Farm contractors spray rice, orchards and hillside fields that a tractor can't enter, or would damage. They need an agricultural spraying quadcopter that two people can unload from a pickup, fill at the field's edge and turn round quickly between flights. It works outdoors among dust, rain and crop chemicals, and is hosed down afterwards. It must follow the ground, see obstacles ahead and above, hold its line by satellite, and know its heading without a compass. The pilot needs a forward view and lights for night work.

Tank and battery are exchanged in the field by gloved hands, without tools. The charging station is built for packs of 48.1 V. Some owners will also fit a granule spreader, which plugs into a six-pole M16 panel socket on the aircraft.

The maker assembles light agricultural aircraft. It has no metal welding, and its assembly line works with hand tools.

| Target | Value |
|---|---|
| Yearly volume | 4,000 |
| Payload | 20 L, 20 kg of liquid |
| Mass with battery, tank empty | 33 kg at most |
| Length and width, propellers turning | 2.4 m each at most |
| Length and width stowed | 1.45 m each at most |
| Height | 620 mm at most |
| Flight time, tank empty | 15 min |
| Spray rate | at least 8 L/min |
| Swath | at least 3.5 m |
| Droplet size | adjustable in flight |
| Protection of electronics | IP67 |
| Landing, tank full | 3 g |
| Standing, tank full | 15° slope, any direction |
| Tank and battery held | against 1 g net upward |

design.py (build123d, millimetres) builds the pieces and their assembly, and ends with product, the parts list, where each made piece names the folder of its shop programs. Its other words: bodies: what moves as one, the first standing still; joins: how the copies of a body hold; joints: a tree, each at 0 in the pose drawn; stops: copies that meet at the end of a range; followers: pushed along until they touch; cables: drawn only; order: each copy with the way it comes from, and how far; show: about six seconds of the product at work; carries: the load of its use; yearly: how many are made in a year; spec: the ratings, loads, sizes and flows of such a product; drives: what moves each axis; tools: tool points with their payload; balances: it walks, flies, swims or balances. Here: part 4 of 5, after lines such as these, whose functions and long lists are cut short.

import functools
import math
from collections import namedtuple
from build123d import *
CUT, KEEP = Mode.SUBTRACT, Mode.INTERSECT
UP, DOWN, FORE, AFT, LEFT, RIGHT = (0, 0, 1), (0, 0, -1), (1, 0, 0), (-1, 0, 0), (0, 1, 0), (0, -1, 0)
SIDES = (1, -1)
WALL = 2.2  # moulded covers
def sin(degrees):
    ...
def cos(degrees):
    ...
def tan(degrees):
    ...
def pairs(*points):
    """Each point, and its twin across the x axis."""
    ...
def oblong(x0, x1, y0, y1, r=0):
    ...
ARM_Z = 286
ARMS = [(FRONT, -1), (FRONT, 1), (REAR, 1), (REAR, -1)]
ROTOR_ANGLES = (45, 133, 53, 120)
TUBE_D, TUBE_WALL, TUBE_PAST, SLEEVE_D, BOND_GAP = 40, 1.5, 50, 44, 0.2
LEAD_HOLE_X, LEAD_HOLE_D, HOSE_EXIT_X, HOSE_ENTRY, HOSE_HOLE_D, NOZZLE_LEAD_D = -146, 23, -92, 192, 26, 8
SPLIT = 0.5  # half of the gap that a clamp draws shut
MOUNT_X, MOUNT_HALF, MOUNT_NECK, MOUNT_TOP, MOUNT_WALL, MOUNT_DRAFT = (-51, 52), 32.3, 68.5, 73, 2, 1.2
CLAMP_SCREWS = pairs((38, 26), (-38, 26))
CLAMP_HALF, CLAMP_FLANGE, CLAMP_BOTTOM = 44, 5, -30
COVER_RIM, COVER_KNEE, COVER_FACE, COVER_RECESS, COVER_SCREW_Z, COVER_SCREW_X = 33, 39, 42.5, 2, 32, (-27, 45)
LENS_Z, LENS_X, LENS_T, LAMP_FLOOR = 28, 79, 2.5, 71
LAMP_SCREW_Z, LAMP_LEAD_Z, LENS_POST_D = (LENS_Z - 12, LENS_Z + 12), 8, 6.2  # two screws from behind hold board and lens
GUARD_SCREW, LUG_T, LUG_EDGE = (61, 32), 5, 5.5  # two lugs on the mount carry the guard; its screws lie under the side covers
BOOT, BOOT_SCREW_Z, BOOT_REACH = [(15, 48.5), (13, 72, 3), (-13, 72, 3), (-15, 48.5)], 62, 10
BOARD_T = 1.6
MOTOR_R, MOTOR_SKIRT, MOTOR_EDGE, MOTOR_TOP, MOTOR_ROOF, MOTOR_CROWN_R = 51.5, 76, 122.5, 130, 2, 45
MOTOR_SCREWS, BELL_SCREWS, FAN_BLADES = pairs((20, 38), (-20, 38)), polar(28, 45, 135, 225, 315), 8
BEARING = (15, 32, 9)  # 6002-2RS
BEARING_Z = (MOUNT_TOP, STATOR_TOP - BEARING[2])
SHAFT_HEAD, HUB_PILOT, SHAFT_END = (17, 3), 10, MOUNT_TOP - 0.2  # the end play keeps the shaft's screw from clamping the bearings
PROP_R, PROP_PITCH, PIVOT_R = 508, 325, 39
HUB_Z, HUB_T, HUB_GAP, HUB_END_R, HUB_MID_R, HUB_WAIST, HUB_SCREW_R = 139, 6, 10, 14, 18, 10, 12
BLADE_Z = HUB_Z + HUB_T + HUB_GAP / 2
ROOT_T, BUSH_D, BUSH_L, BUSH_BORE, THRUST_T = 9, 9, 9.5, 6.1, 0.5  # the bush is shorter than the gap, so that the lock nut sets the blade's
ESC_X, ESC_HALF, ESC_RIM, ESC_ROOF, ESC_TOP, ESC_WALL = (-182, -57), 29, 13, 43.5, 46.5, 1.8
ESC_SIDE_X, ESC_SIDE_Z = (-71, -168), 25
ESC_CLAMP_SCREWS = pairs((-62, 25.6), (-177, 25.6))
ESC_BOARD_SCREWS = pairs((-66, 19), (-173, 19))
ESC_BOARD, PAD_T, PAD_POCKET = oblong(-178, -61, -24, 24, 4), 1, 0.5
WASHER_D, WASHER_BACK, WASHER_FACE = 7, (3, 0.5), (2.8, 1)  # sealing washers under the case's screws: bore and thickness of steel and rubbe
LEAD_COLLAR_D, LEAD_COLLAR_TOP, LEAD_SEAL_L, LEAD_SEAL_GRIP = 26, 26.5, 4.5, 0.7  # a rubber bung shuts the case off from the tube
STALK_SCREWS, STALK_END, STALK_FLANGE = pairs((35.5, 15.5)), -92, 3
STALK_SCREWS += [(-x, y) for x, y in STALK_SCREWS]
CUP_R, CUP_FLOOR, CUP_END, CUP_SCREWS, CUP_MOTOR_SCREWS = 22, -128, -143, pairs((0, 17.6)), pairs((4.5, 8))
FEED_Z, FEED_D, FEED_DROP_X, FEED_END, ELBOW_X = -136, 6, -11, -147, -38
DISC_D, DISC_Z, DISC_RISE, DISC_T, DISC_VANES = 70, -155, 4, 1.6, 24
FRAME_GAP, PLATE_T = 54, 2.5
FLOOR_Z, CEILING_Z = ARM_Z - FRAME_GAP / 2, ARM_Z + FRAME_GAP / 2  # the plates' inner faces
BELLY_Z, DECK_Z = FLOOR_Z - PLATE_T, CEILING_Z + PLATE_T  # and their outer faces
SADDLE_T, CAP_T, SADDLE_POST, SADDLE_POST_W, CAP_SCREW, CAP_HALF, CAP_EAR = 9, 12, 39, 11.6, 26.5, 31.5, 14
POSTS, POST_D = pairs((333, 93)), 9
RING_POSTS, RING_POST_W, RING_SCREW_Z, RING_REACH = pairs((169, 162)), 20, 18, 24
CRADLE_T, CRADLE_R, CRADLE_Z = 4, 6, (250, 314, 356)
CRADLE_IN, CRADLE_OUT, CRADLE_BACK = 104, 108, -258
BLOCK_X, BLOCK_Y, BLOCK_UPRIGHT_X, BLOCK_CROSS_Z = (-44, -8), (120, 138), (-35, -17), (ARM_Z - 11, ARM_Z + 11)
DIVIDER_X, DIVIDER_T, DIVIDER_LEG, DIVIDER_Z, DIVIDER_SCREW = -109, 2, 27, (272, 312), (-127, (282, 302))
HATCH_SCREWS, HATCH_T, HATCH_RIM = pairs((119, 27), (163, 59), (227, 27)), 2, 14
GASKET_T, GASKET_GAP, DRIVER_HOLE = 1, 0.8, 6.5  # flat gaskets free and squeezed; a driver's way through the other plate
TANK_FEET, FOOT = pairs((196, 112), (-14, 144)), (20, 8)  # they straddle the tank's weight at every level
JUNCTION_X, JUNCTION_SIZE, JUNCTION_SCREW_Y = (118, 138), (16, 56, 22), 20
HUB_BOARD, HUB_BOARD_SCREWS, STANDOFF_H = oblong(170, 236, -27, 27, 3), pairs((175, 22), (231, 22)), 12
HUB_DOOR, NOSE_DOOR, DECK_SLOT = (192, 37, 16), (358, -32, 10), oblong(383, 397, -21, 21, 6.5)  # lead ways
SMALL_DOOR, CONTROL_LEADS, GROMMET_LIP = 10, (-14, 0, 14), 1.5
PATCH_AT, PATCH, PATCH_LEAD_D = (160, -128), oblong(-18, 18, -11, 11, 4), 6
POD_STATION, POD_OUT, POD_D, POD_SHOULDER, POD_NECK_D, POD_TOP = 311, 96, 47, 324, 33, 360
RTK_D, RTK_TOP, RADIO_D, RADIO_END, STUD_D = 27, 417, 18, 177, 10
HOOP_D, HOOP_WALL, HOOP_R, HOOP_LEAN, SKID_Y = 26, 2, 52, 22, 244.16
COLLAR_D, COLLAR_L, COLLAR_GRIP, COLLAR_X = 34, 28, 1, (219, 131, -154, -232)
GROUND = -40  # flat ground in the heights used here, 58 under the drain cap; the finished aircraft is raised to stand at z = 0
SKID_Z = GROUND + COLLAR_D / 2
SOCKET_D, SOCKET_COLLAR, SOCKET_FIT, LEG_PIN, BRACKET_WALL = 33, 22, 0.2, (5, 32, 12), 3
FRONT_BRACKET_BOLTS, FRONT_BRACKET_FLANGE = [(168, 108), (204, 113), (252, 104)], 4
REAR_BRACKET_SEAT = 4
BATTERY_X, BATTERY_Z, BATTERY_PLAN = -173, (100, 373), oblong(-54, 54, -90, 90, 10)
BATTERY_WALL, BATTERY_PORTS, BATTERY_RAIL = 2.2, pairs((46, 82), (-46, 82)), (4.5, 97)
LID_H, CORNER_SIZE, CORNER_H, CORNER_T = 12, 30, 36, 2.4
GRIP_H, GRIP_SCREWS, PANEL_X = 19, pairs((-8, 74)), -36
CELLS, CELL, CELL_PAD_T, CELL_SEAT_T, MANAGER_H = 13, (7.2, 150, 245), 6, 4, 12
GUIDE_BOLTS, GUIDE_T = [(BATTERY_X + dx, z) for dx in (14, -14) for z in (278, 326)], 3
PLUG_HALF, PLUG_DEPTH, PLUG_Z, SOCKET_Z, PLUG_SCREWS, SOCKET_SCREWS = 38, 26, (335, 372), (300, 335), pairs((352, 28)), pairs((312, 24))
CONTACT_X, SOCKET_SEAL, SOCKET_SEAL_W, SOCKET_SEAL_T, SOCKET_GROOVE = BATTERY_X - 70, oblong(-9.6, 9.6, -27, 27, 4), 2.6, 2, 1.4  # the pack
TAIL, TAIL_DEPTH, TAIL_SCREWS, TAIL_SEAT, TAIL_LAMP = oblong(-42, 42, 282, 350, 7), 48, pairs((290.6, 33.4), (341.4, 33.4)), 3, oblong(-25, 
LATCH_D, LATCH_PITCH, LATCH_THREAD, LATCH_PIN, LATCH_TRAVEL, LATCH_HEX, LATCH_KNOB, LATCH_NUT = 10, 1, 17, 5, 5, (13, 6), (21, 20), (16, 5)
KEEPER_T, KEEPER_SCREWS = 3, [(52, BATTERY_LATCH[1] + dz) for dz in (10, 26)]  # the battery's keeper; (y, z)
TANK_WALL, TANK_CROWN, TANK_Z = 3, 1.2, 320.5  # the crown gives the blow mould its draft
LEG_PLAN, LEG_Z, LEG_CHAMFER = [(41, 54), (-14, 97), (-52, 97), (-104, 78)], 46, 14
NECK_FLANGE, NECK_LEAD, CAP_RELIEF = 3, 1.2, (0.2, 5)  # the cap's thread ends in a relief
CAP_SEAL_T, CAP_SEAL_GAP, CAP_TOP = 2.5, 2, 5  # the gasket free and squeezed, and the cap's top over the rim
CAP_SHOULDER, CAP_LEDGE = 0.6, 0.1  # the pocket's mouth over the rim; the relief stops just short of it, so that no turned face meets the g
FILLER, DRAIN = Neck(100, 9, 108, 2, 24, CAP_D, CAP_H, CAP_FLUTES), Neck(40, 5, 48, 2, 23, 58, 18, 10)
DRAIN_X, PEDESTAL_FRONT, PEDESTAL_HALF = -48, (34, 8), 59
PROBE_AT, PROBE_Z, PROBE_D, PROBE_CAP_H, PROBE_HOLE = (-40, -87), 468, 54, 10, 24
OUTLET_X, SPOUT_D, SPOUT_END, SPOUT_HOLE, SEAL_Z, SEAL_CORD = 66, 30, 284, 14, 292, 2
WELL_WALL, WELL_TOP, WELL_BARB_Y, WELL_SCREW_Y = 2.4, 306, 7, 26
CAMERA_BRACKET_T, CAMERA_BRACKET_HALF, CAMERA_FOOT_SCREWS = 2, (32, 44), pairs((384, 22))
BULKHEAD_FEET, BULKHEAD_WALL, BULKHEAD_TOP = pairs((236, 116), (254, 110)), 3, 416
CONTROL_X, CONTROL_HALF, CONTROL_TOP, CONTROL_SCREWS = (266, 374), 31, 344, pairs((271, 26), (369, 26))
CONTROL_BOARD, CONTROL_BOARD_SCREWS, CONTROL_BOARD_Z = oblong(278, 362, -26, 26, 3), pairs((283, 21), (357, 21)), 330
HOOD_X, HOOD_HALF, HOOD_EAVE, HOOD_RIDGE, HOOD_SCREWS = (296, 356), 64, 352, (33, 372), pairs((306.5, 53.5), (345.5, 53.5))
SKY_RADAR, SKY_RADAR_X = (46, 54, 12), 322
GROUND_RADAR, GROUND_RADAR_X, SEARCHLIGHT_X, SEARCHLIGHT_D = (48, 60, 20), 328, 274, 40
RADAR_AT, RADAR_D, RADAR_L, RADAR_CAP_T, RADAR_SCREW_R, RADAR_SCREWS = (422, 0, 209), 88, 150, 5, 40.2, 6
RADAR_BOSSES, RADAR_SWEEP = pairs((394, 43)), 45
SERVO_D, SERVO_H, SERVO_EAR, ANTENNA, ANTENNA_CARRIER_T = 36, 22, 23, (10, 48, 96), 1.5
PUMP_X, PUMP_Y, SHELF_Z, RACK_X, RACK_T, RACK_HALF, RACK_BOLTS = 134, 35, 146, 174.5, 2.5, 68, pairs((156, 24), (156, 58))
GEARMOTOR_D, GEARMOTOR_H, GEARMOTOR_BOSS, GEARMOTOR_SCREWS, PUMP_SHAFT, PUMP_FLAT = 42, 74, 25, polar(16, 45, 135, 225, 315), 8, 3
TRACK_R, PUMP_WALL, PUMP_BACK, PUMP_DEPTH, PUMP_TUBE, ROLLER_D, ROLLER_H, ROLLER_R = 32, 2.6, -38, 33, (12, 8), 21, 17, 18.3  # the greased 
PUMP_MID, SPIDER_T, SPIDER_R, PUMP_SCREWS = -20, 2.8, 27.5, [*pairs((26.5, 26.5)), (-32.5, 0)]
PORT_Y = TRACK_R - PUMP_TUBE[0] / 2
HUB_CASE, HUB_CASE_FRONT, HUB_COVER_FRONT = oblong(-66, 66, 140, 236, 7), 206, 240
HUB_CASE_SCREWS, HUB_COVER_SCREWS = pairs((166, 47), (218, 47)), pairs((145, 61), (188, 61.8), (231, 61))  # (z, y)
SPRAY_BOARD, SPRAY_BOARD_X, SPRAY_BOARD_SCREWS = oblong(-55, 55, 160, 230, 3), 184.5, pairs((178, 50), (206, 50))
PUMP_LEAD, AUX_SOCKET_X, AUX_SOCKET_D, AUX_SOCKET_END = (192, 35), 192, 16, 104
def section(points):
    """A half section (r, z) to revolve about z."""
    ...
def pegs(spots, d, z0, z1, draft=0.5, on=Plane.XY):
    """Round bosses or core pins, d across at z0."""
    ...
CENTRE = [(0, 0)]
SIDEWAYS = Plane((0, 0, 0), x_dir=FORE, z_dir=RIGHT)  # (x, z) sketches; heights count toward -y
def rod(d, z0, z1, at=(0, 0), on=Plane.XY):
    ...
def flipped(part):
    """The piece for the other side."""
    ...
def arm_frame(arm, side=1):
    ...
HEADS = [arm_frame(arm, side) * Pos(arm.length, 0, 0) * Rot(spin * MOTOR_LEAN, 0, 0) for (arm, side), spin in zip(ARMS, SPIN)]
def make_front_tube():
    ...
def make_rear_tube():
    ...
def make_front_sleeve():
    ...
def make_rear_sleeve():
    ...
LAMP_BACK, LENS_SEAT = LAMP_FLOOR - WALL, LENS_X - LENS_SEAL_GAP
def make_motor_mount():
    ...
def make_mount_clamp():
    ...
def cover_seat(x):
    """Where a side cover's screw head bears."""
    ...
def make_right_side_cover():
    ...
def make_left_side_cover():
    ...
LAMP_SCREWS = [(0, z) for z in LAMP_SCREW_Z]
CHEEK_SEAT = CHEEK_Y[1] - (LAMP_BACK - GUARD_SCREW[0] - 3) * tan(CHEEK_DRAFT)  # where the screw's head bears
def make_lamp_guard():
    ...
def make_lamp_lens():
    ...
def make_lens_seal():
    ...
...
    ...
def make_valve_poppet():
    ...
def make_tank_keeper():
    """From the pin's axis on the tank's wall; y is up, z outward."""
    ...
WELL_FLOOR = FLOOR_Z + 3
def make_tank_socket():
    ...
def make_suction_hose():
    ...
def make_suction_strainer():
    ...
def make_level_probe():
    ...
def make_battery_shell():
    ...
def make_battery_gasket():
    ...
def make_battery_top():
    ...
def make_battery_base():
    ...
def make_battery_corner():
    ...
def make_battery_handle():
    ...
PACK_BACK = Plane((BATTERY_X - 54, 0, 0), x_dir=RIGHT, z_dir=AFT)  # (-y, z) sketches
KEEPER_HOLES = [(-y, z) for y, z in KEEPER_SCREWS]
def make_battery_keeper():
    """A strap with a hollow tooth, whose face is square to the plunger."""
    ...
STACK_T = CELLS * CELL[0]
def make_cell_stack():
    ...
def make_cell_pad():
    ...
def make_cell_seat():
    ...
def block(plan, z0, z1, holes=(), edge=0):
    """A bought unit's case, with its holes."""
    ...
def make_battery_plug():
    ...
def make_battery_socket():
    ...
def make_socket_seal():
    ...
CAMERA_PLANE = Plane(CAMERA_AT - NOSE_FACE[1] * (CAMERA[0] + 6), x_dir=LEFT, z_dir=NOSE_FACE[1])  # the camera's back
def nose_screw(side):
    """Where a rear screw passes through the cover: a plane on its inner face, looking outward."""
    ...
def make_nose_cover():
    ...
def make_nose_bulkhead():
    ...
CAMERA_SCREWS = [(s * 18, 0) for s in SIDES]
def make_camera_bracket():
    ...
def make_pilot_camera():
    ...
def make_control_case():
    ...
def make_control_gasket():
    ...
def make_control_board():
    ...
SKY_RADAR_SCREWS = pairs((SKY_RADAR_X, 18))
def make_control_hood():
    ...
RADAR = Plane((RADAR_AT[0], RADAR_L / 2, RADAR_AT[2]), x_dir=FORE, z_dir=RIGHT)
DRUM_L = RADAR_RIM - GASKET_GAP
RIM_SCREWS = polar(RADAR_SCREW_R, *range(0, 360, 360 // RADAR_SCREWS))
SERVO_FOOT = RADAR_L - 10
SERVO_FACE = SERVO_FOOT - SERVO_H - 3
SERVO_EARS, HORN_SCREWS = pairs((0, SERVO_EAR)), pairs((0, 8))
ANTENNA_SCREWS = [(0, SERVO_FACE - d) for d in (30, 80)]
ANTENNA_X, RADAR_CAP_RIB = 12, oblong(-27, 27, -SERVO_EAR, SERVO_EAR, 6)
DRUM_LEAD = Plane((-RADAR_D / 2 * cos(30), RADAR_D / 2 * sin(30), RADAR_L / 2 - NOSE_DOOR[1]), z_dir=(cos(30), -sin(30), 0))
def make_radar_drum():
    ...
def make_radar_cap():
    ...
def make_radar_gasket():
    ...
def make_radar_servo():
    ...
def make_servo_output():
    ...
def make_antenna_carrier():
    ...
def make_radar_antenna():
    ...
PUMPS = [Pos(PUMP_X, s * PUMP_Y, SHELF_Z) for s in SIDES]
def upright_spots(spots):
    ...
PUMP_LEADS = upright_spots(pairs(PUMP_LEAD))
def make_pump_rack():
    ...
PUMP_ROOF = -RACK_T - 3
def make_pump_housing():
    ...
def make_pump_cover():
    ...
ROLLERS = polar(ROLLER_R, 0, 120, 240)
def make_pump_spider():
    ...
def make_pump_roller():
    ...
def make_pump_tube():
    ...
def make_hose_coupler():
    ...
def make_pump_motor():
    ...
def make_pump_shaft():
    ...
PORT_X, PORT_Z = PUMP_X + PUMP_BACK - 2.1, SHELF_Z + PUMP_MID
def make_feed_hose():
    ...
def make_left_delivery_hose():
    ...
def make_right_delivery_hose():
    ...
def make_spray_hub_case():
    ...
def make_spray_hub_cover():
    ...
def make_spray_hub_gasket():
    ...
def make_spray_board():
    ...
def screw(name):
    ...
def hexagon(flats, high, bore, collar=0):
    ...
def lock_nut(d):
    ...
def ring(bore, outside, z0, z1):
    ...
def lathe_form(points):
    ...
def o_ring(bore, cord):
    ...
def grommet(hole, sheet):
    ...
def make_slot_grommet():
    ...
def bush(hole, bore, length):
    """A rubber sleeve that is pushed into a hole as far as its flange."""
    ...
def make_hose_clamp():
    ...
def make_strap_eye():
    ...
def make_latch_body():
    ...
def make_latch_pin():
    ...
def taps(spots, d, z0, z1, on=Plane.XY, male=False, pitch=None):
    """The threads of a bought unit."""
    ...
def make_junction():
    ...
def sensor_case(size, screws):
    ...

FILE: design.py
def make_searchlight():
    with BuildPart() as lamp:
        revolve(section([(0, 0), (SEARCHLIGHT_D / 2 - 2, 0), (SEARCHLIGHT_D / 2, 14), (SEARCHLIGHT_D / 2, 22), (16, 22), (16, 21), (0, 21)]))
        add(pegs(pairs((0, SEARCHLIGHT_SCREWS[0][1])), 3, 0, 7, 0), mode=CUT)
    return lamp.part


def make_aux_socket():
    long = HUB_CASE[0][1] - AUX_SOCKET_END
    return lathe_form([(0, -9), (AUX_SOCKET_D / 2, -9), (AUX_SOCKET_D / 2, 0), (13, 0), (13, 4), (12, 5), (12, 14), (13.5, 15), (13.5, long - 10), (11, long - 8), (11, long), (0, long)])


def make_charge_panel():
    with BuildPart() as panel:
        add(block(oblong(-9, 9, -39, 39, 8.5), 0, 4, edge=1))
        add(rod(12, 4, 5.5, (0, -28)) + pegs([(0, y) for y in range(-10, 32, 8)], 3, 4, 4.5, 0))
    return panel.part


# ======== Where each copy stands

def each(frames, places):
    return [frame * place for frame in frames for place in places]


def heads(spots, z, facing, on=Plane.XY):
    """Places for screws or nuts whose heads bear at height z, and face along the plane's normal (1) or against it (-1)."""
    return [Plane(on.from_local_coords((*p[:2], z)), x_dir=on.x_dir, z_dir=on.z_dir * facing).location for p in spots]


def flanks(spots, y, facing):
    """The same for spots (x, z) on the left side and then on the right; facing 1 is outward."""
    return [p for s in SIDES for p in heads(spots, -s * y, -s * facing, SIDEWAYS)]


def sided(v, side):
    return Vector(v.X, side * v.Y, v.Z)


ROOTS = [arm_frame(arm, side) * Plane.YZ.offset(arm.root).location for arm, side in ARMS]
ROTORS = [head * Rot(0, 0, angle - side * arm.heading) for head, angle, (arm, side) in zip(HEADS, ROTOR_ANGLES, ARMS)]
PIVOTS = [Rot(0, 0, a) * Pos(PIVOT_R, 0, BLADE_Z) for a in (0, 180)]
BEARINGS = each(HEADS, [Pos(0, 0, z) for z in BEARING_Z])
HUB_TOP = HUB_Z + 2 * HUB_T + HUB_GAP
HATCH_Z = DECK_Z + GASKET_GAP
EYES = [Plane((x + RING_POST_W / 4, y + math.copysign(RING_POST_W / 4, y), ARM_Z), x_dir=FORE, z_dir=(0, y, 0)).location for x, y in RING_POSTS]
FRONT_BOLTS = [(x, s * y) for s in SIDES for x, y in FRONT_BRACKET_BOLTS]
ESC_WASHERS = each(HEADS, flanks([(x, ESC_SIDE_Z) for x in ESC_SIDE_X], ESC_HALF - (ESC_SIDE_Z - ESC_RIM) * tan(0.9) + GASKET_GAP, 1))
LATCH_PLACES = [latch.location for latch in LATCHES]
ESC_BOARD_PLACE = Pos(0, 0, ESC_ROOF - PAD_T) * Rot(180, 0, 0)
CONTROL_BOARD_PLACE = Pos(0, 0, CONTROL_BOARD_Z + BOARD_T) * Rot(180, 0, 0)
ROLLER_PLACES = each(PUMPS, [Pos(x, y, PUMP_MID) for x, y in ROLLERS])
LIDS = [Pos(BATTERY_X, 0, BATTERY_Z[1] + GASKET_GAP), Pos(BATTERY_X, 0, BATTERY_Z[0] - GASKET_GAP) * Rot(180, 0, 0)]

CORNERS = each(LIDS, [Pos(x, y, LID_H) * Rot(0, 0, math.degrees(math.atan2(math.copysign(1, y), math.copysign(1, x))) - 45) for x, y in BATTERY_PORTS])
SOLE_NORMAL = Vector(0, -sin(TANK_CROWN), -cos(TANK_CROWN))
TAG = Plane((*PATCH_AT, TANK_Z - PATCH_AT[1] * tan(TANK_CROWN)), x_dir=FORE, z_dir=SOLE_NORMAL)
CELLS_Z = BATTERY_Z[0] - GASKET_GAP + CELL_SEAT_T
HOSE_CLAMPS = [place for s, head in zip(SIDES, HEADS[2:]) for place in (
    Pos(OUTLET_X, s * WELL_BARB_Y, BELLY_Z - 8), *heads([(s * (PUMP_Y - k * PORT_Y), PORT_Z) for k in SIDES], PORT_X - 6, 1, Plane.YZ), head * Pos(ELBOW_X, 0, ELBOW_TOP + 6) * Rot(0, 0, 180))]
HOSE_CLAMPS[5:7] = [place * Rot(0, 0, 180) for place in HOSE_CLAMPS[5:7]]

PLACES = {
    "Lower plate": [Pos(0, 0, BELLY_Z)],
    "Upper plate": [Pos(0, 0, CEILING_Z)],
    "Arm saddle": SADDLES,
    "Arm cap": SADDLES,
    "Frame post": [Pos(*p, ARM_Z) for p in POSTS],
    "Nose stay": STAYS,
    "Ring post": [Pos(x, y, ARM_Z) * Rot(180 * (y < 0), 0, 0) for x, y in RING_POSTS],
    "Cradle block": [Pos(BLOCK_MID[0], s * BLOCK_MID[1], ARM_Z) * Rot(180 * (s < 0), 0, 0) for s in SIDES],
    "Lower frame screw, thread lock": heads(FRAME_SCREWS, BELLY_Z, -1),
    "Upper frame screw, thread lock": heads(FRAME_SCREWS, DECK_Z, 1),
    "Arm cap screw, thread lock": each(SADDLES, heads([(s * CAP_SCREW, 0) for s in SIDES], CAP_EAR, 1)),
    "Strap eye": EYES,
    "Strap eye screw": each(EYES, heads(pairs((0, RING_SCREW_Z)), 2.5, 1)),
    "Cradle": [Location()],
    "Cradle screw, thread lock": flanks([(x, z) for x in BLOCK_UPRIGHT_X for z in BLOCK_CROSS_Z], BLOCK_Y[0] - CRADLE_T, -1),
    "Cradle divider": [Location()],
    "Divider screw, thread lock": flanks([(DIVIDER_SCREW[0], z) for z in DIVIDER_SCREW[1]], CRADLE_IN - DIVIDER_T, -1),
    "Latch body": LATCH_PLACES,
    "Latch pin": LATCH_PLACES,
    "Latch nut, thread lock": each(LATCH_PLACES, heads(CENTRE, -CRADLE_T, -1)),
    "Battery guide": [Plane((BATTERY_X, s * CRADLE_IN, GUIDE_MID), x_dir=FORE, z_dir=(0, -s, 0)).location for s in SIDES],
    "Rear bracket bolt": flanks(GUIDE_BOLTS, CRADLE_OUT + REAR_BRACKET_SEAT, 1),
    "Rear bracket nut": flanks(GUIDE_BOLTS, CRADLE_IN - GUIDE_T, -1),
    "Battery socket": [Location()],
    "Socket seal": [Pos(CONTACT_X, 0, SOCKET_Z[1] - SOCKET_GROOVE)],
    "Battery socket screw": heads(upright_spots(SOCKET_SCREWS), CRADLE_BACK - CRADLE_T, -1, Plane.YZ),
    "Tail housing": [Location()],
    "Tail screw": heads(upright_spots(TAIL_SCREWS), CRADLE_BACK - CRADLE_T - TAIL_SEAT, -1, Plane.YZ),
    "Tail lamp": [Location()],
    "Hatch nut": heads(HATCH_SCREWS, CEILING_Z, -1),
    "Cover gasket": [Pos(0, 0, DECK_Z)],
    "Central cover": [Pos(0, 0, HATCH_Z)],
    "Central cover screw": heads(HATCH_SCREWS, HATCH_Z + HATCH_T, 1),
    "Tank foot": heads(TANK_FEET, DECK_Z, -1),
    "Sensor patch": [Pos(*PATCH_AT, DECK_Z)],
    "Plus junction": [Pos(JUNCTION_X[0], 0, FLOOR_Z)],
    "Minus junction": [Pos(JUNCTION_X[1], 0, FLOOR_Z)],
    "Junction screw": heads(JUNCTION_SCREWS, BELLY_Z, -1),
    "Hub standoff": heads(HUB_BOARD_SCREWS, FLOOR_Z, 1),
    "Standoff screw": heads(HUB_BOARD_SCREWS, BELLY_Z, -1),
    "Hub board": [Pos(0, 0, FLOOR_Z + STANDOFF_H)],
    "Hub board screw": heads(HUB_BOARD_SCREWS, FLOOR_Z + STANDOFF_H + BOARD_T, 1),
    "Left outrigger": [Location()],
    "Right outrigger": [Location()],
    "Lower outrigger screw": heads(pairs(*OUTRIGGER_FEET), BELLY_Z, -1),
    "Upper outrigger screw": heads(pairs(*OUTRIGGER_FEET), DECK_Z, 1),
    "Pod cap": heads(pairs(POD_AT), FLOOR_Z, 1),
    "RTK antenna": heads(pairs(POD_AT), POD_TOP, 1),
    "Radio antenna": heads(pairs(POD_AT), FLOOR_Z - POD_CAP_H, -1),
    "RTK antenna nut": heads(pairs(POD_AT), POD_TOP - 2.4, -1),
    "Radio antenna nut": heads(pairs(POD_AT), FLOOR_Z - POD_CAP_H + 2.4, 1),
    "Left hoop": [Location()],
    "Right hoop": [Location()],
    "Wear collar": [Plane((x, s * SKID_Y, SKID_Z), z_dir=FORE).location for s in SIDES for x in COLLAR_X],
    "Left front bracket": [Location()],
    "Right front bracket": [Location()],
    "Left rear bracket": [Location()],
    "Right rear bracket": [Location()],
    "Leg pin": [Plane(sided(g.mouth + g.axis * LEG_PIN[2], s), z_dir=sided(g.flank, s)).location for s in SIDES for g in LEGS],
    "Front bracket bolt": heads(FRONT_BOLTS, FLOOR_Z, 1),
    "Front bracket nut": heads(FRONT_BOLTS, BELLY_Z - FRONT_BRACKET_FLANGE, -1),
    "Front tube": HEADS[:2],
    "Rear tube": HEADS[2:],
    "Root bush": ROOTS,
    "Front sleeve": ROOTS[:2],
    "Rear sleeve": ROOTS[2:],
    "Motor mount": HEADS,
    "Mount clamp": HEADS,
    "Mount clamp screw, thread lock": each(HEADS, heads(CLAMP_SCREWS, -SPLIT - CLAMP_FLANGE, -1)),
    "Left side cover": HEADS,
    "Right side cover": HEADS,
    "Side cover screw": each(HEADS, [p for s in SIDES for x in COVER_SCREW_X for p in heads([(x, COVER_SCREW_Z)], -s * cover_seat(x), -s, SIDEWAYS)]),
    "Lamp guard": HEADS,
    "Lamp lead bush": each(HEADS, heads([(0, LAMP_LEAD_Z)], LAMP_BACK, 1, Plane.YZ)),
    "Lamp board": each(HEADS, [Plane.YZ.offset(LAMP_FLOOR).location]),
    "Lens seal": each(HEADS, [Plane.YZ.offset(LENS_SEAT).location]),
    "Lamp lens": HEADS,
    "Lamp screw": each(HEADS, heads(LAMP_SCREWS, LAMP_BACK, -1, Plane.YZ)),
    "Guard screw": each(HEADS, flanks([GUARD_SCREW], CHEEK_SEAT, 1)),
    "Lead cover": HEADS,
    "Lead cover screw": each(HEADS, heads([(0, BOOT_SCREW_Z)], MOUNT_X[0] - BOOT_REACH, -1, Plane.YZ)),
    "Motor base": HEADS,
    "Motor screw, thread lock": each(HEADS, heads(MOTOR_SCREWS, MOUNT_NECK, -1)),
    "Stator": HEADS,
    "Bearing outer ring": BEARINGS,
    "Bearing inner ring": BEARINGS,
    "Motor rotor": ROTORS,
    "Magnet ring": ROTORS,
    "Motor shaft": ROTORS,
    "Shaft washer": each(HEADS, heads(CENTRE, SHAFT_END, -1)),
    "Shaft screw, thread lock": each(HEADS, heads(CENTRE, SHAFT_END - 1.6, -1)),
    "Motor bell": ROTORS,
    "Bell screw, thread lock": each(ROTORS, heads(BELL_SCREWS, MOTOR_TOP, 1)),
    "Hub plate": each(ROTORS, [Pos(0, 0, HUB_Z), Pos(0, 0, HUB_TOP) * Rot(180, 0, 0)]),
    "Short hub screw, thread lock": each(ROTORS, heads(HUB_SCREWS[2:], HUB_Z + HUB_T, 1)),
    "Long hub screw, thread lock": each(ROTORS, heads(HUB_SCREWS[:2], HUB_TOP, 1)),
    "Clockwise blade": each(ROTORS[0::2], PIVOTS),
    "Anticlockwise blade": each(ROTORS[1::2], PIVOTS),
    "Blade bush": each(ROTORS, PIVOTS),
    "Thrust washer": each(each(ROTORS, PIVOTS), [Pos(0, 0, -HUB_GAP / 2), Pos(0, 0, ROOT_T / 2)]),
    "Blade bolt": each(each(ROTORS, PIVOTS), heads(CENTRE, HUB_TOP - BLADE_Z, 1)),
    "Blade nut": each(each(ROTORS, PIVOTS), heads(CENTRE, HUB_Z - BLADE_Z, -1)),
    "Controller saddle": HEADS,
    "Controller clamp": HEADS,
    "Controller clamp screw": each(HEADS, heads(ESC_CLAMP_SCREWS, -SPLIT - 3, -1)),
    "Controller seal": HEADS,
    "Lead seal": each(HEADS, [Pos(LEAD_HOLE_X, 0, LEAD_COLLAR_TOP)]),
    "Controller case": HEADS,
    "Thermal pad": each(HEADS, [Pos(0, 0, ESC_ROOF - PAD_T)]),
    "Phase seal": HEADS,
    "Controller board": each(HEADS, [ESC_BOARD_PLACE]),
    "Controller board screw": each(HEADS, heads(ESC_BOARD_SCREWS, ESC_ROOF - PAD_T - BOARD_T, -1)),
    "Sealing washer back": ESC_WASHERS,
    "Sealing washer face": ESC_WASHERS,
    "Controller case screw": each(ESC_WASHERS, heads(CENTRE, WASHER_BACK[1], 1)),
    "Nozzle lead bush": each(HEADS[2:], [Pos(0, 0, -TUBE_D / 2 - 4)]),
    "Atomiser stalk": HEADS[2:],
    "Stalk screw": each(HEADS[2:], heads(STALK_SCREWS, CLAMP_BOTTOM - STALK_FLANGE, -1)),
    "Atomiser cup": HEADS[2:],
    "Cup screw": each(HEADS[2:], heads(CUP_SCREWS, STALK_END + 1.8, 1)),
    "Atomiser motor": HEADS[2:],
    "Atomiser shaft": HEADS[2:],
    "Atomiser motor screw": each(HEADS[2:], heads(CUP_MOTOR_SCREWS, CUP_FLOOR - 2.5, -1)),
    "Spray disc": HEADS[2:],
    "Disc screw, thread lock": each(HEADS[2:], heads(CENTRE, DISC_Z - DISC_T, -1)),
    "Hose elbow": HEADS[2:],
    "Nose cover": [Location()],
    "Nose bulkhead": [Location()],
    "Nose insert": [nose_screw(s).offset(-0.25).location for s in SIDES],
    "Nose screw": [nose_screw(s).offset(WALL).location for s in SIDES],
    "Bulkhead screw": heads(BULKHEAD_FEET, CEILING_Z, -1),
    "Camera bracket": [Location()],
    "Camera bracket bolt": heads(CAMERA_FOOT_SCREWS, FLOOR_Z + CAMERA_BRACKET_T, 1),
    "Camera bracket nut": heads(CAMERA_FOOT_SCREWS, BELLY_Z, -1),
    "Pilot camera": [CAMERA_PLANE.location],
    "Camera screw": heads(CAMERA_SCREWS, -CAMERA_BRACKET_T, -1, CAMERA_PLANE),
    "Control case": [Location()],
    "Control gasket": [Pos(0, 0, DECK_Z)],
    "Control board": [CONTROL_BOARD_PLACE],
    "Control board screw": heads(CONTROL_BOARD_SCREWS, CONTROL_BOARD_Z, -1),
    "Control case screw": heads(CONTROL_SCREWS, CEILING_Z, -1),
    "Control hood": [Location()],
    "Hood screw": heads(HOOD_SCREWS, CEILING_Z, -1),
    "Upward radar": [Pos(SKY_RADAR_X, 0, HOOD_RIDGE[1])],
    "Upward radar screw": heads(SKY_RADAR_SCREWS, HOOD_RIDGE[1] - WALL, -1),
    "Terrain radar": [Pos(GROUND_RADAR_X, 0, BELLY_Z) * Rot(180, 0, 0)],
    "Searchlight": [Pos(SEARCHLIGHT_X, 0, BELLY_Z) * Rot(180, 0, 0)],
    "Belly unit screw": heads(GROUND_RADAR_SCREWS + SEARCHLIGHT_SCREWS, FLOOR_Z, 1),
    "Radar drum": [RADAR.location],
    "Radar cap": [RADAR.location],
    "Radar gasket": [RADAR.offset(DRUM_L).location],
    "Radar lead bush": [RADAR.location * DRUM_LEAD.location],
    "Radar cap screw": heads(RIM_SCREWS, RADAR_L - 2, 1, RADAR),
    "Radar screw": heads(RADAR_BOSSES, FLOOR_Z, 1),
    "Radar servo": [RADAR.location],
    "Servo output": [RADAR.location],
    "Servo screw": heads(SERVO_EARS, SERVO_FOOT - 2.5, -1, RADAR),
    "Antenna carrier": [RADAR.location],
    "Antenna carrier screw": heads(HORN_SCREWS, SERVO_FACE - ANTENNA_CARRIER_T, -1, RADAR),
    "Radar antenna": [RADAR.location],
    "Radar antenna screw": each([RADAR.location], heads(ANTENNA_SCREWS, ANTENNA_X - ANTENNA_CARRIER_T, -1, Plane.YZ)),
    "Pump rack": [Location()],
    "Rack bolt": heads(RACK_BOLTS, FLOOR_Z, 1),
    "Rack nut": heads(RACK_BOLTS, BELLY_Z - RACK_T, -1),
    "Pump motor": PUMPS,
    "Pump shaft": PUMPS,
    "Pump housing": PUMPS,
    "Pump motor screw, thread lock": each(PUMPS, heads(GEARMOTOR_SCREWS, PUMP_ROOF, -1)),
    "Pump spider": each(PUMPS, [Pos(0, 0, PUMP_MID) * Rot(a, 0, 0) for a in (0, 180)]),
    "Pump roller": ROLLER_PLACES,
    "Roller pin": each(ROLLER_PLACES, [Pos(0, 0, -11)]),
    "Pump tube": PUMPS,
    "Hose coupler": each(PUMPS, heads([(s * PORT_Y, PUMP_MID) for s in SIDES], PUMP_BACK - 0.15, 1, Plane.YZ)),
    "Pump cover": PUMPS,
    "Pump cover screw": each(PUMPS, heads(PUMP_SCREWS, -PUMP_DEPTH - 2.4, -1)),
    "Spray hub case": [Location()],
    "Spray hub screw": heads(upright_spots(HUB_CASE_SCREWS), RACK_X - RACK_T, -1, Plane.YZ),
    "Spray board": [Plane.YZ.offset(SPRAY_BOARD_X).location],
    "Spray board screw": heads(upright_spots(SPRAY_BOARD_SCREWS), SPRAY_BOARD_X + BOARD_T, 1, Plane.YZ),
    "Spreader socket": heads([(AUX_SOCKET_X, 0)], HUB_CASE[0][1] + 0.03, -1),
    "Spreader socket nut": heads([(AUX_SOCKET_X, 0)], HUB_CASE[0][1] + WALL + 0.26, 1),
    "Spray hub gasket": [Plane.YZ.offset(HUB_CASE_FRONT).location],
    "Spray hub cover": [Pos(GASKET_GAP, 0, 0)],
    "Spray hub cover screw": heads(upright_spots(HUB_COVER_SCREWS), HUB_CASE_FRONT + GASKET_GAP + 2.6, 1, Plane.YZ),
    "Tank socket": [Pos(OUTLET_X, 0, 0)],
    "Tank socket bolt": heads(WELL_SCREWS, WELL_FLOOR, 1),
    "Tank socket nut": heads(WELL_SCREWS, BELLY_Z, -1),
    "Left feed hose": [Location()],
    "Right feed hose": [Location()],
    "Left delivery hose": [Location()],
    "Right delivery hose": [Location()],
    "Hose clamp": HOSE_CLAMPS,
    "Large grommet": heads(pairs(HUB_DOOR), BELLY_Z, 1) + heads(pairs(HUB_DOOR), HUB_CASE[1][1], -1),
    "Small grommet": heads([NOSE_DOOR], BELLY_Z, 1) + heads([(y, DECK_Z + 9) for y in CONTROL_LEADS], CONTROL_X[1], -1, Plane.YZ),
    "Slot grommet": [Pos(0, 0, CEILING_Z)],
    "Long grommet": heads(PUMP_LEADS, RACK_X - RACK_T, 1, Plane.YZ) + heads(upright_spots([TAIL_LEAD]), CRADLE_BACK - CRADLE_T - 0.3, 1, Plane.YZ),
    "Tank": [Location()],
    "Filler neck": [FILLER_BASE.location],
    "Filler seal": [FILLER_BASE.offset(FILLER.height + (CAP_SEAL_GAP - CAP_SEAL_T) / 2).location],
    "Filler cap": [FILLER_BASE.offset(FILLER.height).location],
    "Vent valve": [FILLER_BASE.offset(FILLER.height).location],
    "Port neck": [DRAIN_BASE.location],
    "Port seal": [DRAIN_BASE.offset(DRAIN.height + (CAP_SEAL_GAP - CAP_SEAL_T) / 2).location],
    "Drain cap": [DRAIN_BASE.offset(DRAIN.height).location],
    "Tank spout": [OUTLET_BASE.location],
    "Valve body": [Pos(OUTLET_X, 0, 0)],
    "Valve poppet": [Pos(OUTLET_X, 0, 0)],
    "Spout seal": [Pos(OUTLET_X, 0, SEAL_Z)],
    "Suction hose": [Location()],
    "Suction strainer": [Pos(DRAIN_X, 0, LEG_Z)],
    "Probe grommet": [PROBE_BASE.offset(-TANK_WALL).location],
    "Level probe": [PROBE_BASE.offset(GROMMET_LIP).location],
    "Sensor tag": [TAG.location],
    "Tank keeper": [latch.offset(LEG_PLAN[1][1] - BLOCK_Y[0]).location for latch in LATCHES[:2]],
    "Battery shell": [Pos(BATTERY_X, 0, BATTERY_Z[0])],
    "Battery top": LIDS[:1],
    "Battery base": LIDS[1:],
    "Battery gasket": each(LIDS, [Pos(0, 0, -GASKET_GAP)]),
    "Battery corner": CORNERS,
    "Battery screw": each(CORNERS, heads(CENTRE, CORNER_T, 1)),
    "Battery handle": each(LIDS[:1], [Pos(0, 0, LID_H)]),
    "Battery handle screw": each(LIDS[:1], heads(GRIP_SCREWS, LID_H - WALL, -1)),
    "Charge panel": each(LIDS[:1], [Pos(PANEL_X, 0, LID_H)]),
    "Cell stack": [Pos(BATTERY_X, 0, CELLS_Z)],
    "Cell pad": [Plane((BATTERY_X + s * STACK_T / 2, 0, CELLS_Z + CELL[2] / 2), x_dir=LEFT, z_dir=(s, 0, 0)).location for s in SIDES],
    "Cell seat": [Pos(BATTERY_X, 0, CELLS_Z - CELL_SEAT_T)],
    "Battery manager": [Pos(BATTERY_X, 0, CELLS_Z + CELL[2])],
    "Battery plug": [Location()],
    "Battery plug screw": heads(upright_spots(PLUG_SCREWS), BATTERY_X - 62, -1, Plane.YZ),
    "Battery keeper": [Location()],
    "Keeper screw, thread sealant": heads(KEEPER_HOLES, KEEPER_T, 1, PACK_BACK),
}


def copies(name, piece):
    return [Pos(0, 0, -GROUND) * place * piece for place in PLACES[name]]


if __name__ == "__main__":
    assembly = Compound(children=[
        *copies("Lower plate", make_lower_plate()),  # Lower plate
        *copies("Upper plate", make_upper_plate()),  # Upper plate
        *copies("Arm saddle", make_arm_saddle()),  # Arm saddle
        *copies("Arm cap", make_arm_cap()),  # Arm cap
        *copies("Frame post", make_frame_post()),  # Frame post
        *copies("Nose stay", make_nose_stay()),  # Nose stay
        *copies("Ring post", make_ring_post()),  # Ring post
        *copies("Cradle block", make_cradle_block()),  # Cradle block
        *copies("Lower frame screw, thread lock", screw("ISO4762 M4x10")),  # Lower frame screw, thread lock
        *copies("Upper frame screw, thread lock", screw("ISO4762 M4x10")),  # Upper frame screw, thread lock
        *copies("Arm cap screw, thread lock", screw("ISO4762 M4x25")),  # Arm cap screw, thread lock
        *copies("Strap eye", make_strap_eye()),  # Strap eye
        *copies("Strap eye screw", screw("ISO7380 M4x12")),  # Strap eye screw
        *copies("Cradle", make_cradle()),  # Cradle
        *copies("Cradle screw, thread lock", screw("ISO7380 M5x16")),  # Cradle screw, thread lock
        *copies("Cradle divider", make_cradle_divider()),  # Cradle divider
        *copies("Divider screw, thread lock", screw("ISO7380 M4x6")),  # Divider screw, thread lock
        *copies("Latch body", make_latch_body()),  # Latch body
        *copies("Latch pin", make_latch_pin()),  # Latch pin
        *copies("Latch nut, thread lock", hexagon(*LATCH_NUT, LATCH_D)),  # Latch nut, thread lock
        *copies("Battery guide", make_battery_guide()),  # Battery guide
        *copies("Rear bracket bolt", screw("ISO4762 M5x20")),  # Rear bracket bolt
        *copies("Rear bracket nut", lock_nut(5)),  # Rear bracket nut
        *copies("Battery socket", make_battery_socket()),  # Battery socket
        *copies("Socket seal", make_socket_seal()),  # Socket seal
        *copies("Battery socket screw", screw("ISO4762 M4x12")),  # Battery socket screw
        *copies("Tail housing", make_tail_housing()),  # Tail housing
        *copies("Tail screw", screw("ISO4762 M3x8")),  # Tail screw
        *copies("Tail lamp", make_tail_lamp()),  # Tail lamp
        *copies("Hatch nut", lathe_form([(1.5, -0.9), (2.1, -0.9), (2.1, 0), (3.15, 0), (3.15, 1.5), (1.5, 1.5)])),  # Hatch nut
        *copies("Cover gasket", make_cover_gasket()),  # Cover gasket
        *copies("Central cover", make_central_cover()),  # Central cover
        *copies("Central cover screw", screw("ISO7380 M3x8")),  # Central cover screw

        *copies("Tank foot", lathe_form([(0, 0), (FOOT[0] / 2, 0), (0.42 * FOOT[0], -FOOT[1]), (0, -FOOT[1])])),  # Tank foot
        *copies("Sensor patch", block(PATCH, 0, 3.5, edge=1)),  # Sensor patch
        *copies("Plus junction", make_junction()),  # Plus junction
        *copies("Minus junction", make_junction()),  # Minus junction
        *copies("Junction screw", screw("ISO7380 M3x8")),  # Junction screw
        *copies("Hub standoff", hexagon(5.5, STANDOFF_H, 3)),  # Hub standoff
        *copies("Standoff screw", screw("ISO7380 M3x8")),  # Standoff screw
        *copies("Hub board", make_hub_board()),  # Hub board
        *copies("Hub board screw", screw("ISO7380 M3x6")),  # Hub board screw
        *copies("Left outrigger", make_left_outrigger()),  # Left outrigger
        *copies("Right outrigger", make_right_outrigger()),  # Right outrigger
        *copies("Lower outrigger screw", screw("TAPPING 4.2x16")),  # Lower outrigger screw
        *copies("Upper outrigger screw", screw("TAPPING 4.2x16")),  # Upper outrigger screw
        *copies("Pod cap", make_pod_cap()),  # Pod cap
        *copies("RTK antenna", whip(RTK_D, RTK_TOP - POD_TOP)),  # RTK antenna
        *copies("Radio antenna", whip(RADIO_D, FLOOR_Z - POD_CAP_H - RADIO_END)),  # Radio antenna
        *copies("RTK antenna nut", hexagon(16, 5, STUD_D)),  # RTK antenna nut
        *copies("Radio antenna nut", hexagon(16, 5, STUD_D)),  # Radio antenna nut
        *copies("Left hoop", make_left_hoop()),  # Left hoop
        *copies("Right hoop", make_right_hoop()),  # Right hoop
        *copies("Wear collar", make_wear_collar()),  # Wear collar
        *copies("Left front bracket", make_left_front_bracket()),  # Left front bracket
        *copies("Right front bracket", make_right_front_bracket()),  # Right front bracket
        *copies("Left rear bracket", make_left_rear_bracket()),  # Left rear bracket
        *copies("Right rear bracket", make_right_rear_bracket()),  # Right rear bracket
        *copies("Leg pin", ring(LEG_PIN[0] - 2, LEG_PIN[0], -LEG_PIN[1] / 2, LEG_PIN[1] / 2)),  # Leg pin
        *copies("Front bracket bolt", screw("ISO7380 M4x12")),  # Front bracket bolt
        *copies("Front bracket nut", lock_nut(4)),  # Front bracket nut
        *copies("Front tube", make_front_tube()),  # Front tube
        *copies("Rear tube", make_rear_tube()),  # Rear tube
        *copies("Root bush", bush(TUBE_D - 2 * TUBE_WALL, 34, 8)),  # Root bush
        *copies("Front sleeve", make_front_sleeve()),  # Front sleeve
        *copies("Rear sleeve", make_rear_sleeve()),  # Rear sleeve
        *copies("Motor mount", make_motor_mount()),  # Motor mount
        *copies("Mount clamp", make_mount_clamp()),  # Mount clamp
        *copies("Mount clamp screw, thread lock", screw("ISO4762 M4x16")),  # Mount clamp screw, thread lock
        *copies("Left side cover", make_left_side_cover()),  # Left side cover
        *copies("Right side cover", make_right_side_cover()),  # Right side cover
        *copies("Side cover screw", screw("ISO7380 M3x16")),  # Side cover screw
        *copies("Lamp guard", make_lamp_guard()),  # Lamp guard
        *copies("Lamp lead bush", bush(7, 3.5, 2)),  # Lamp lead bush
        *copies("Lamp board", make_lamp_board()),  # Lamp board
        *copies("Lens seal", make_lens_seal()),  # Lens seal
        *copies("Lamp lens", make_lamp_lens()),  # Lamp lens
        *copies("Lamp screw", screw("TAPPING 2.9x9.5")),  # Lamp screw
        *copies("Guard screw", screw("ISO7380 M3x8")),  # Guard screw
        *copies("Lead cover", make_lead_cover()),  # Lead cover
        *copies("Lead cover screw", screw("ISO7380 M3x16")),  # Lead cover screw
        *copies("Motor base", make_motor_base()),  # Motor base
        *copies("Motor screw, thread lock", screw("ISO4762 M4x12")),  # Motor screw, thread lock
        *copies("Stator", make_stator()),  # Stator
        *copies("Bearing outer ring", ring(20.6, BEARING[1], 0, BEARING[2])),  # Bearing outer ring
        *copies("Bearing inner ring", ring(BEARING[0], 20.4, 0, BEARING[2])),  # Bearing inner ring
        *copies("Motor rotor", make_motor_rotor()),  # Motor rotor
        *copies("Magnet ring", make_magnet_ring()),  # Magnet ring
        *copies("Motor shaft", make_motor_shaft()),  # Motor shaft
        *copies("Shaft washer", ring(6.4, 18, 0, 1.6)),  # Shaft washer
        *copies("Shaft screw, thread lock", screw("ISO7380 M6x12")),  # Shaft screw, thread lock
        *copies("Motor bell", make_motor_bell()),  # Motor bell
        *copies("Bell screw, thread lock", screw("ISO7380 M3x10")),  # Bell screw, thread lock
        *copies("Hub plate", make_hub_plate()),  # Hub plate
        *copies("Short hub screw, thread lock", screw("ISO4762 M4x12")),  # Short hub screw, thread lock
        *copies("Long hub screw, thread lock", screw("ISO7380 M4x30")),  # Long hub screw, thread lock
        *copies("Clockwise blade", make_clockwise_blade()),  # Clockwise blade
        *copies("Anticlockwise blade", make_anticlockwise_blade()),  # Anticlockwise blade
        *copies("Blade bush", ring(BUSH_BORE, BUSH_D, -HUB_GAP / 2, BUSH_L - HUB_GAP / 2)),  # Blade bush
        *copies("Thrust washer", ring(BUSH_D + 0.1, 27, 0, THRUST_T)),  # Thrust washer
        *copies("Blade bolt", screw("ISO7380 M6x30")),  # Blade bolt
        *copies("Blade nut", lock_nut(6)),  # Blade nut
        *copies("Controller saddle", make_controller_saddle()),  # Controller saddle
        *copies("Controller clamp", make_controller_clamp()),  # Controller clamp
        *copies("Controller clamp screw", screw("TAPPING 2.9x13")),  # Controller clamp screw
        *copies("Controller seal", make_controller_seal()),  # Controller seal
        *copies("Lead seal", make_lead_seal()),  # Lead seal
        *copies("Controller case", make_controller_case()),  # Controller case
        *copies("Thermal pad", make_thermal_pad()),  # Thermal pad
        *copies("Phase seal", make_phase_seal()),  # Phase seal
        *copies("Controller board", make_controller_board()),  # Controller board
        *copies("Controller board screw", screw("ISO7380 M3x6")),  # Controller board screw
        *copies("Sealing washer back", ring(WASHER_BACK[0], WASHER_D, 0, WASHER_BACK[1])),  # Sealing washer back
        *copies("Sealing washer face", ring(WASHER_FACE[0], WASHER_D, -WASHER_FACE[1], 0)),  # Sealing washer face
        *copies("Controller case screw", screw("TAPPING 2.9x9.5")),  # Controller case screw
        *copies("Nozzle lead bush", lathe_form([(2, 0), (5.5, 0), (5.5, 1.5), (4.1, 1.5), (4.1, 6), (2, 6)])),  # Nozzle lead bush
        *copies("Atomiser stalk", make_atomiser_stalk()),  # Atomiser stalk
        *copies("Stalk screw", screw("ISO7380 M3x8")),  # Stalk screw
        *copies("Atomiser cup", make_atomiser_cup()),  # Atomiser cup
        *copies("Cup screw", screw("TAPPING 2.9x9.5")),  # Cup screw
        *copies("Atomiser motor", make_atomiser_motor()),  # Atomiser motor
        *copies("Atomiser shaft", make_atomiser_shaft()),  # Atomiser shaft
        *copies("Atomiser motor screw", screw("ISO7380 M3x6")),  # Atomiser motor screw
        *copies("Spray disc", make_spray_disc()),  # Spray disc
        *copies("Disc screw, thread lock", screw("ISO4762 M2x6")),  # Disc screw, thread lock
        *copies("Hose elbow", make_hose_elbow()),  # Hose elbow
        *copies("Nose cover", make_nose_cover()),  # Nose cover
        *copies("Nose bulkhead", make_nose_bulkhead()),  # Nose bulkhead
        *copies("Nose insert", ring(3, 4, -4, 0)),  # Nose insert
        *copies("Nose screw", screw("ISO7380 M3x6")),  # Nose screw
        *copies("Bulkhead screw", screw("TAPPING 2.9x13")),  # Bulkhead screw
        *copies("Camera bracket", make_camera_bracket()),  # Camera bracket
        *copies("Camera bracket bolt", screw("ISO7380 M4x12")),  # Camera bracket bolt
        *copies("Camera bracket nut", lock_nut(4)),  # Camera bracket nut
        *copies("Pilot camera", make_pilot_camera()),  # Pilot camera
        *copies("Camera screw", screw("ISO7380 M3x8")),  # Camera screw
        *copies("Control case", make_control_case()),  # Control case
        *copies("Control gasket", make_control_gasket()),  # Control gasket
        *copies("Control board", make_control_board()),  # Control board
        *copies("Control board screw", screw("ISO7380 M3x6")),  # Control board screw
        *copies("Control case screw", screw("ISO7380 M3x8")),  # Control case screw
        *copies("Control hood", make_control_hood()),  # Control hood
        *copies("Hood screw", screw("TAPPING 2.9x13")),  # Hood screw
        *copies("Upward radar", sensor_case(SKY_RADAR, pairs((0, SKY_RADAR_SCREWS[0][1])))),  # Upward radar
        *copies("Upward radar screw", screw("ISO7380 M3x8")),  # Upward radar screw
        *copies("Terrain radar", sensor_case(GROUND_RADAR, pairs((0, GROUND_RADAR_SCREWS[0][1])))),  # Terrain radar
        *copies("Searchlight", make_searchlight()),  # Searchlight
        *copies("Belly unit screw", screw("ISO7380 M3x8")),  # Belly unit screw
        *copies("Radar drum", make_radar_drum()),  # Radar drum
        *copies("Radar cap", make_radar_cap()),  # Radar cap
        *copies("Radar gasket", make_radar_gasket()),  # Radar gasket
        *copies("Radar lead bush", bush(8, 5.5, 3)),  # Radar lead bush
        *copies("Radar cap screw", screw("TAPPING 2.2x9.5")),  # Radar cap screw
        *copies("Radar screw", screw("TAPPING 4.2x13")),  # Radar screw
        *copies("Radar servo", make_radar_servo()),  # Radar servo
        *copies("Servo output", make_servo_output()),  # Servo output
        *copies("Servo screw", screw("TAPPING 2.9x9.5")),  # Servo screw
        *copies("Antenna carrier", make_antenna_carrier()),  # Antenna carrier
        *copies("Antenna carrier screw", screw("ISO7380 M3x6")),  # Antenna carrier screw
        *copies("Radar antenna", make_radar_antenna()),  # Radar antenna
        *copies("Radar antenna screw", screw("ISO7380 M3x6")),  # Radar antenna screw
        *copies("Pump rack", make_pump_rack()),  # Pump rack
        *copies("Rack bolt", screw("ISO7380 M4x12")),  # Rack bolt
        *copies("Rack nut", lock_nut(4)),  # Rack nut
        *copies("Pump motor", make_pump_motor()),  # Pump motor
        *copies("Pump shaft", make_pump_shaft()),  # Pump shaft
        *copies("Pump housing", make_pump_housing()),  # Pump housing
        *copies("Pump motor screw, thread lock", screw("ISO7380 M4x12")),  # Pump motor screw, thread lock
        *copies("Pump spider", make_pump_spider()),  # Pump spider
        *copies("Pump roller", make_pump_roller()),  # Pump roller
        *copies("Roller pin", lathe_form([(0, 0), (1.6, 0), (2, 0.4), (2, 21.6), (1.6, 22), (0, 22)])),  # Roller pin
        *copies("Pump tube", make_pump_tube()),  # Pump tube
        *copies("Hose coupler", make_hose_coupler()),  # Hose coupler
        *copies("Pump cover", make_pump_cover()),  # Pump cover
        *copies("Pump cover screw", screw("TAPPING 2.9x13")),  # Pump cover screw
        *copies("Spray hub case", make_spray_hub_case()),  # Spray hub case
        *copies("Spray hub screw", screw("TAPPING 2.9x9.5")),  # Spray hub screw
        *copies("Spray board", make_spray_board()),  # Spray board
        *copies("Spray board screw", screw("TAPPING 2.9x9.5")),  # Spray board screw
        *copies("Spreader socket", make_aux_socket()),  # Spreader socket
        *copies("Spreader socket nut", hexagon(19, 3, AUX_SOCKET_D)),  # Spreader socket nut
        *copies("Spray hub gasket", make_spray_hub_gasket()),  # Spray hub gasket
        *copies("Spray hub cover", make_spray_hub_cover()),  # Spray hub cover
        *copies("Spray hub cover screw", screw("TAPPING 2.9x13")),  # Spray hub cover screw
        *copies("Tank socket", make_tank_socket()),  # Tank socket
        *copies("Tank socket bolt", screw("ISO7380 M4x12")),  # Tank socket bolt
        *copies("Tank socket nut", lock_nut(4)),  # Tank socket nut
        *copies("Left feed hose", make_feed_hose()),  # Left feed hose
        *copies("Right feed hose", flipped(make_feed_hose())),  # Right feed hose
        *copies("Left delivery hose", make_left_delivery_hose()),  # Left delivery hose
        *copies("Right delivery hose", make_right_delivery_hose()),  # Right delivery hose
        *copies("Hose clamp", make_hose_clamp()),  # Hose clamp
        *copies("Large grommet", grommet(HUB_DOOR[2], PLATE_T)),  # Large grommet
        *copies("Small grommet", grommet(SMALL_DOOR, PLATE_T)),  # Small grommet
        *copies("Slot grommet", make_slot_grommet()),  # Slot grommet
        *copies("Long grommet", grommet(SMALL_DOOR, RACK_T + WALL)),  # Long grommet
        *copies("Tank", make_tank()),  # Tank
        *copies("Filler neck", make_filler_neck()),  # Filler neck
        *copies("Filler seal", make_filler_seal()),  # Filler seal
        *copies("Filler cap", make_filler_cap()),  # Filler cap
        *copies("Vent valve", make_vent_valve()),  # Vent valve
        *copies("Port neck", make_port_neck()),  # Port neck
        *copies("Port seal", make_port_seal()),  # Port seal
        *copies("Drain cap", make_drain_cap()),  # Drain cap
        *copies("Tank spout", make_tank_spout()),  # Tank spout
        *copies("Valve body", make_valve_body()),  # Valve body
        *copies("Valve poppet", make_valve_poppet()),  # Valve poppet
        *copies("Spout seal", o_ring(26.5, SEAL_CORD)),  # Spout seal
        *copies("Suction hose", make_suction_hose()),  # Suction hose
        *copies("Suction strainer", make_suction_strainer()),  # Suction strainer
        *copies("Probe grommet", grommet(PROBE_HOLE, TANK_WALL)),  # Probe grommet
        *copies("Level probe", make_level_probe()),  # Level probe
        *copies("Sensor tag", block(PATCH, 0, 3.5, edge=1)),  # Sensor tag
        *copies("Tank keeper", make_tank_keeper()),  # Tank keeper
        *copies("Battery shell", make_battery_shell()),  # Battery shell
        *copies("Battery top", make_battery_top()),  # Battery top
        *copies("Battery base", make_battery_base()),  # Battery base
        *copies("Battery gasket", make_battery_gasket()),  # Battery gasket
        *copies("Battery corner", make_battery_corner()),  # Battery corner
        *copies("Battery screw", screw("TAPPING 4.2x25")),  # Battery screw
        *copies("Battery handle", make_battery_handle()),  # Battery handle
        *copies("Battery handle screw", screw("TAPPING 4.2x16")),  # Battery handle screw
        *copies("Charge panel", make_charge_panel()),  # Charge panel
        *copies("Cell stack", make_cell_stack()),  # Cell stack
        *copies("Cell pad", make_cell_pad()),  # Cell pad
        *copies("Cell seat", make_cell_seat()),  # Cell seat
        *copies("Battery manager", block(oblong(-38, 38, -62, 62, 4), 0, MANAGER_H, edge=1)),  # Battery manager
        *copies("Battery plug", make_battery_plug()),  # Battery plug
        *copies("Battery plug screw", screw("ISO4762 M4x12")),  # Battery plug screw
        *copies("Battery keeper", make_battery_keeper()),  # Battery keeper
        *copies("Keeper screw, thread sealant", screw("ISO7380 M3x8")),  # Keeper screw, thread sealant
    ])


# ======== The product

NYLON, BAR, SHEET, CASTING = "PA6-GF30", "aluminium 6061-T6", "aluminium 5052-H32", "aluminium A380"
BLACK, RED, ANODISED = "#262626 plastic", "#d81a1c plastic", "black anodised aluminium"
MOTOR = "frameless brushless outrunner motor 8025, 85 KV, 48 V, 1500 W: wound stator and magnet ring"
SPINNER = "sealed brushless atomiser motor 28 mm, 48 V 60 W, 15000 rpm, with built-in driver"
GEARMOTOR = "brushless planetary gear motor 42 mm, 48 V, 720 rpm, 0.8 N m, with built-in driver and Hall encoder"
SERVO = "brushless servo motor 36 mm, 5.8 V, 0.1 N m, with magnetic encoder and driver"
VALVE = "spring-loaded check valve cartridge 20 x 22, DN15, with FKM seals and retaining barb"
PLUNGER = "index plunger M10x1, pin 5, travel 5, with rest position"
SEALING_WASHER = "sealing washer 3 x 7, stainless with a bonded EPDM face"
JUNCTION_TAPS = taps(pairs((0, JUNCTION_SCREW_Y)), 3, 0, 7)
STUD_THREAD = taps(CENTRE, STUD_D, 0, -10, male=True, pitch=0.75)


def made(material, finish, **more):
    return {"material": material, "finish": finish, **more}


def bought(what, material, finish, grams, **more):
    return {"bought": what, "material": material, "finish": finish, "grams": grams, **more}


def fastener(standard):
    return {"bought": standard, "material": "stainless steel 304", "finish": "stainless steel"}


def hose(grams):
    return bought("silicone hose 8 x 11", "silicone", "#e4e0d6 rubber", grams, flexible=True)


def neck_thread(n):
    return taps(CENTRE, n.thread, n.height - NECK_LEAD, n.height - n.cap_h + 1, male=True, pitch=n.pitch)


def cap_thread(n):
    return taps(CENTRE, n.thread, CAP_TOP - n.cap_h, CAP_SHOULDER - CAP_RELIEF[1], pitch=n.pitch)


PIECES = {
    "Lower plate": made("aluminium 6061-T6", ANODISED),
    "Upper plate": made("aluminium 6061-T6", ANODISED),
    "Arm saddle": made(CASTING, "black paint"),
    "Arm cap": made(CASTING, "black paint"),
    "Frame post": made(BAR, ANODISED),
    "Nose stay": made(BAR, ANODISED),
    "Ring post": made(BAR, ANODISED),
    "Cradle block": made(BAR, ANODISED),
    "Lower frame screw, thread lock": fastener("ISO4762 M4x10"),
    "Upper frame screw, thread lock": fastener("ISO4762 M4x10"),
    "Arm cap screw, thread lock": fastener("ISO4762 M4x25"),
    "Strap eye": bought("stainless strap eye, 36 mm centres", "stainless steel 316", "steel", 9),
    "Strap eye screw": fastener("ISO7380 M4x12"),
    "Cradle": made(SHEET, ANODISED),
    "Cradle screw, thread lock": fastener("ISO7380 M5x16"),
    "Cradle divider": made(SHEET, ANODISED),
    "Divider screw, thread lock": fastener("ISO7380 M4x6"),
    "Latch body": bought(PLUNGER, "stainless steel 304", "stainless steel", 10, threads=taps(CENTRE, LATCH_D, -1, -LATCH_THREAD, male=True, pitch=LATCH_PITCH)),
    "Latch pin": bought(PLUNGER, "stainless steel pin with a PA6 knob", "black plastic", 10),
    "Latch nut, thread lock": fastener("ISO4035 M10x1"),
    "Battery guide": made(NYLON, BLACK),
    "Rear bracket bolt": fastener("ISO4762 M5x20"),
    "Rear bracket nut": fastener("ISO7040 M5"),
    "Battery socket": bought("battery connector, aircraft half, six potted blades, 160 A and 300 A for seconds, with seal groove, IP67 when mated", "PBT-GF30 and copper", "black plastic", 110, threads=taps(upright_spots(SOCKET_SCREWS), 4, CRADLE_BACK, CRADLE_BACK + 10, Plane.YZ)),
    "Socket seal": made("foam", "black rubber"),
    "Battery socket screw": fastener("ISO4762 M4x12"),
    "Tail housing": made("ASA", BLACK),
    "Tail screw": fastener("ISO4762 M3x8"),
    "Tail lamp": bought("sealed LED tail lamp 12 V 1 W", "PC", "white plastic", 12),
    "Hatch nut": {"bought": "CLINCH M3"},
    "Cover gasket": made("rubber EPDM", "black rubber"),
    "Central cover": made("ASA", BLACK),
    "Central cover screw": fastener("ISO7380 M3x8"),
    "Tank foot": {"bought": "FOOT %dx%d" % FOOT},
    "Sensor patch": bought("sealed inductive sensor link, reader, 5 V", "PC", "black plastic", 8),
    "Plus junction": bought("power junction connector, red, 160 A and 300 A for seconds, one inlet and six keyed outlets", "PA6 and copper", "red plastic", 60, threads=JUNCTION_TAPS),
    "Minus junction": bought("power junction connector, black, 160 A and 300 A for seconds, one inlet and six keyed outlets", "PA6 and copper", "black plastic", 60, threads=JUNCTION_TAPS),
    "Junction screw": fastener("ISO7380 M3x8"),
    "Hub standoff": bought("hexagon standoff M3 x 12, female-female", "brass C360", "nickel", 2, threads=taps(CENTRE, 3, 0, STANDOFF_H)),
    "Standoff screw": fastener("ISO7380 M3x8"),
    "Hub board": made("FR4", "green plastic"),
    "Hub board screw": fastener("ISO7380 M3x6"),
    "Left outrigger": made(NYLON, BLACK),
    "Right outrigger": made(NYLON, BLACK),
    "Lower outrigger screw": fastener("TAPPING 4.2x16"),
    "Upper outrigger screw": fastener("TAPPING 4.2x16"),
    "Pod cap": made(NYLON, BLACK),
    "RTK antenna": bought("helical RTK antenna, M10 stud", "ABS", "black plastic", 25, threads=STUD_THREAD),
    "Radio antenna": bought("2.4 GHz radio antenna, M10 stud", "ABS", "black plastic", 16, threads=STUD_THREAD),
    "RTK antenna nut": {"bought": "ISO4035 M10x0.75"},
    "Radio antenna nut": {"bought": "ISO4035 M10x0.75"},
    "Left hoop": made("aluminium 6061-T6", ANODISED),
    "Right hoop": made("aluminium 6061-T6", ANODISED),
    "Wear collar": made("rubber EPDM", "black rubber"),
    "Left front bracket": made(NYLON, BLACK),
    "Right front bracket": made(NYLON, BLACK),
    "Left rear bracket": made(NYLON, BLACK),
    "Right rear bracket": made(NYLON, BLACK),
    "Leg pin": bought("slotted spring pin ISO 8752 5 x 32, stainless", "stainless spring steel 301", "steel", 3.5),
    "Front bracket bolt": fastener("ISO7380 M4x12"),
    "Front bracket nut": fastener("ISO10511 M4"),
    "Front tube": made("aluminium 6061-T6", ANODISED),
    "Rear tube": made("aluminium 6061-T6", ANODISED),
    "Root bush": bought("rubber cable bush for a 37 mm hole", "rubber EPDM", "black rubber", 2),
    "Front sleeve": made(BAR, ANODISED),
    "Rear sleeve": made(BAR, ANODISED),
    "Motor mount": made(CASTING, "black paint"),
    "Mount clamp": made(CASTING, "black paint"),
    "Mount clamp screw, thread lock": fastener("ISO4762 M4x16"),
    "Left side cover": made("ASA", BLACK),
    "Right side cover": made("ASA", BLACK),
    "Side cover screw": fastener("ISO7380 M3x16"),
    "Lamp guard": made("PC", RED),
    "Lamp lead bush": bought("rubber cable bush for a 7 mm hole", "rubber EPDM", "black rubber", 0.2),
    "Lamp board": made("FR4", "green plastic"),
    "Lens seal": made("foam", "black rubber"),
    "Lamp lens": made("PC", "#d8d8d8 plastic"),
    "Lamp screw": fastener("TAPPING 2.9x9.5"),
    "Guard screw": fastener("ISO7380 M3x8"),
    "Lead cover": made("PC", BLACK),
    "Lead cover screw": fastener("ISO7380 M3x16"),
    "Motor base": made(CASTING, "black paint"),
    "Motor screw, thread lock": fastener("ISO4762 M4x12"),
    "Stator": bought(MOTOR, "electrical steel and copper", "copper", 600),
    "Bearing outer ring": {"bought": "BEARING 6002"},
    "Bearing inner ring": {"bought": "BEARING 6002"},
    "Motor rotor": made(CASTING, "black paint"),
    "Magnet ring": bought(MOTOR, "steel and neodymium", "steel", 185),
    "Motor shaft": made("stainless steel 420", "steel"),
    "Shaft washer": bought("large washer ISO 7093 M6, 6.4 x 18 x 1.6", "stainless steel 304", "steel", 2.8),
    "Shaft screw, thread lock": fastener("ISO7380 M6x12"),
    "Motor bell": made(CASTING, "#d81a1c paint"),
    "Bell screw, thread lock": fastener("ISO7380 M3x10"),
    "Hub plate": made("aluminium 7075-T6", ANODISED),
    "Short hub screw, thread lock": fastener("ISO4762 M4x12"),
    "Long hub screw, thread lock": fastener("ISO7380 M4x30"),
    "Clockwise blade": made(NYLON, "#333333 plastic"),
    "Anticlockwise blade": made(NYLON, "#333333 plastic"),
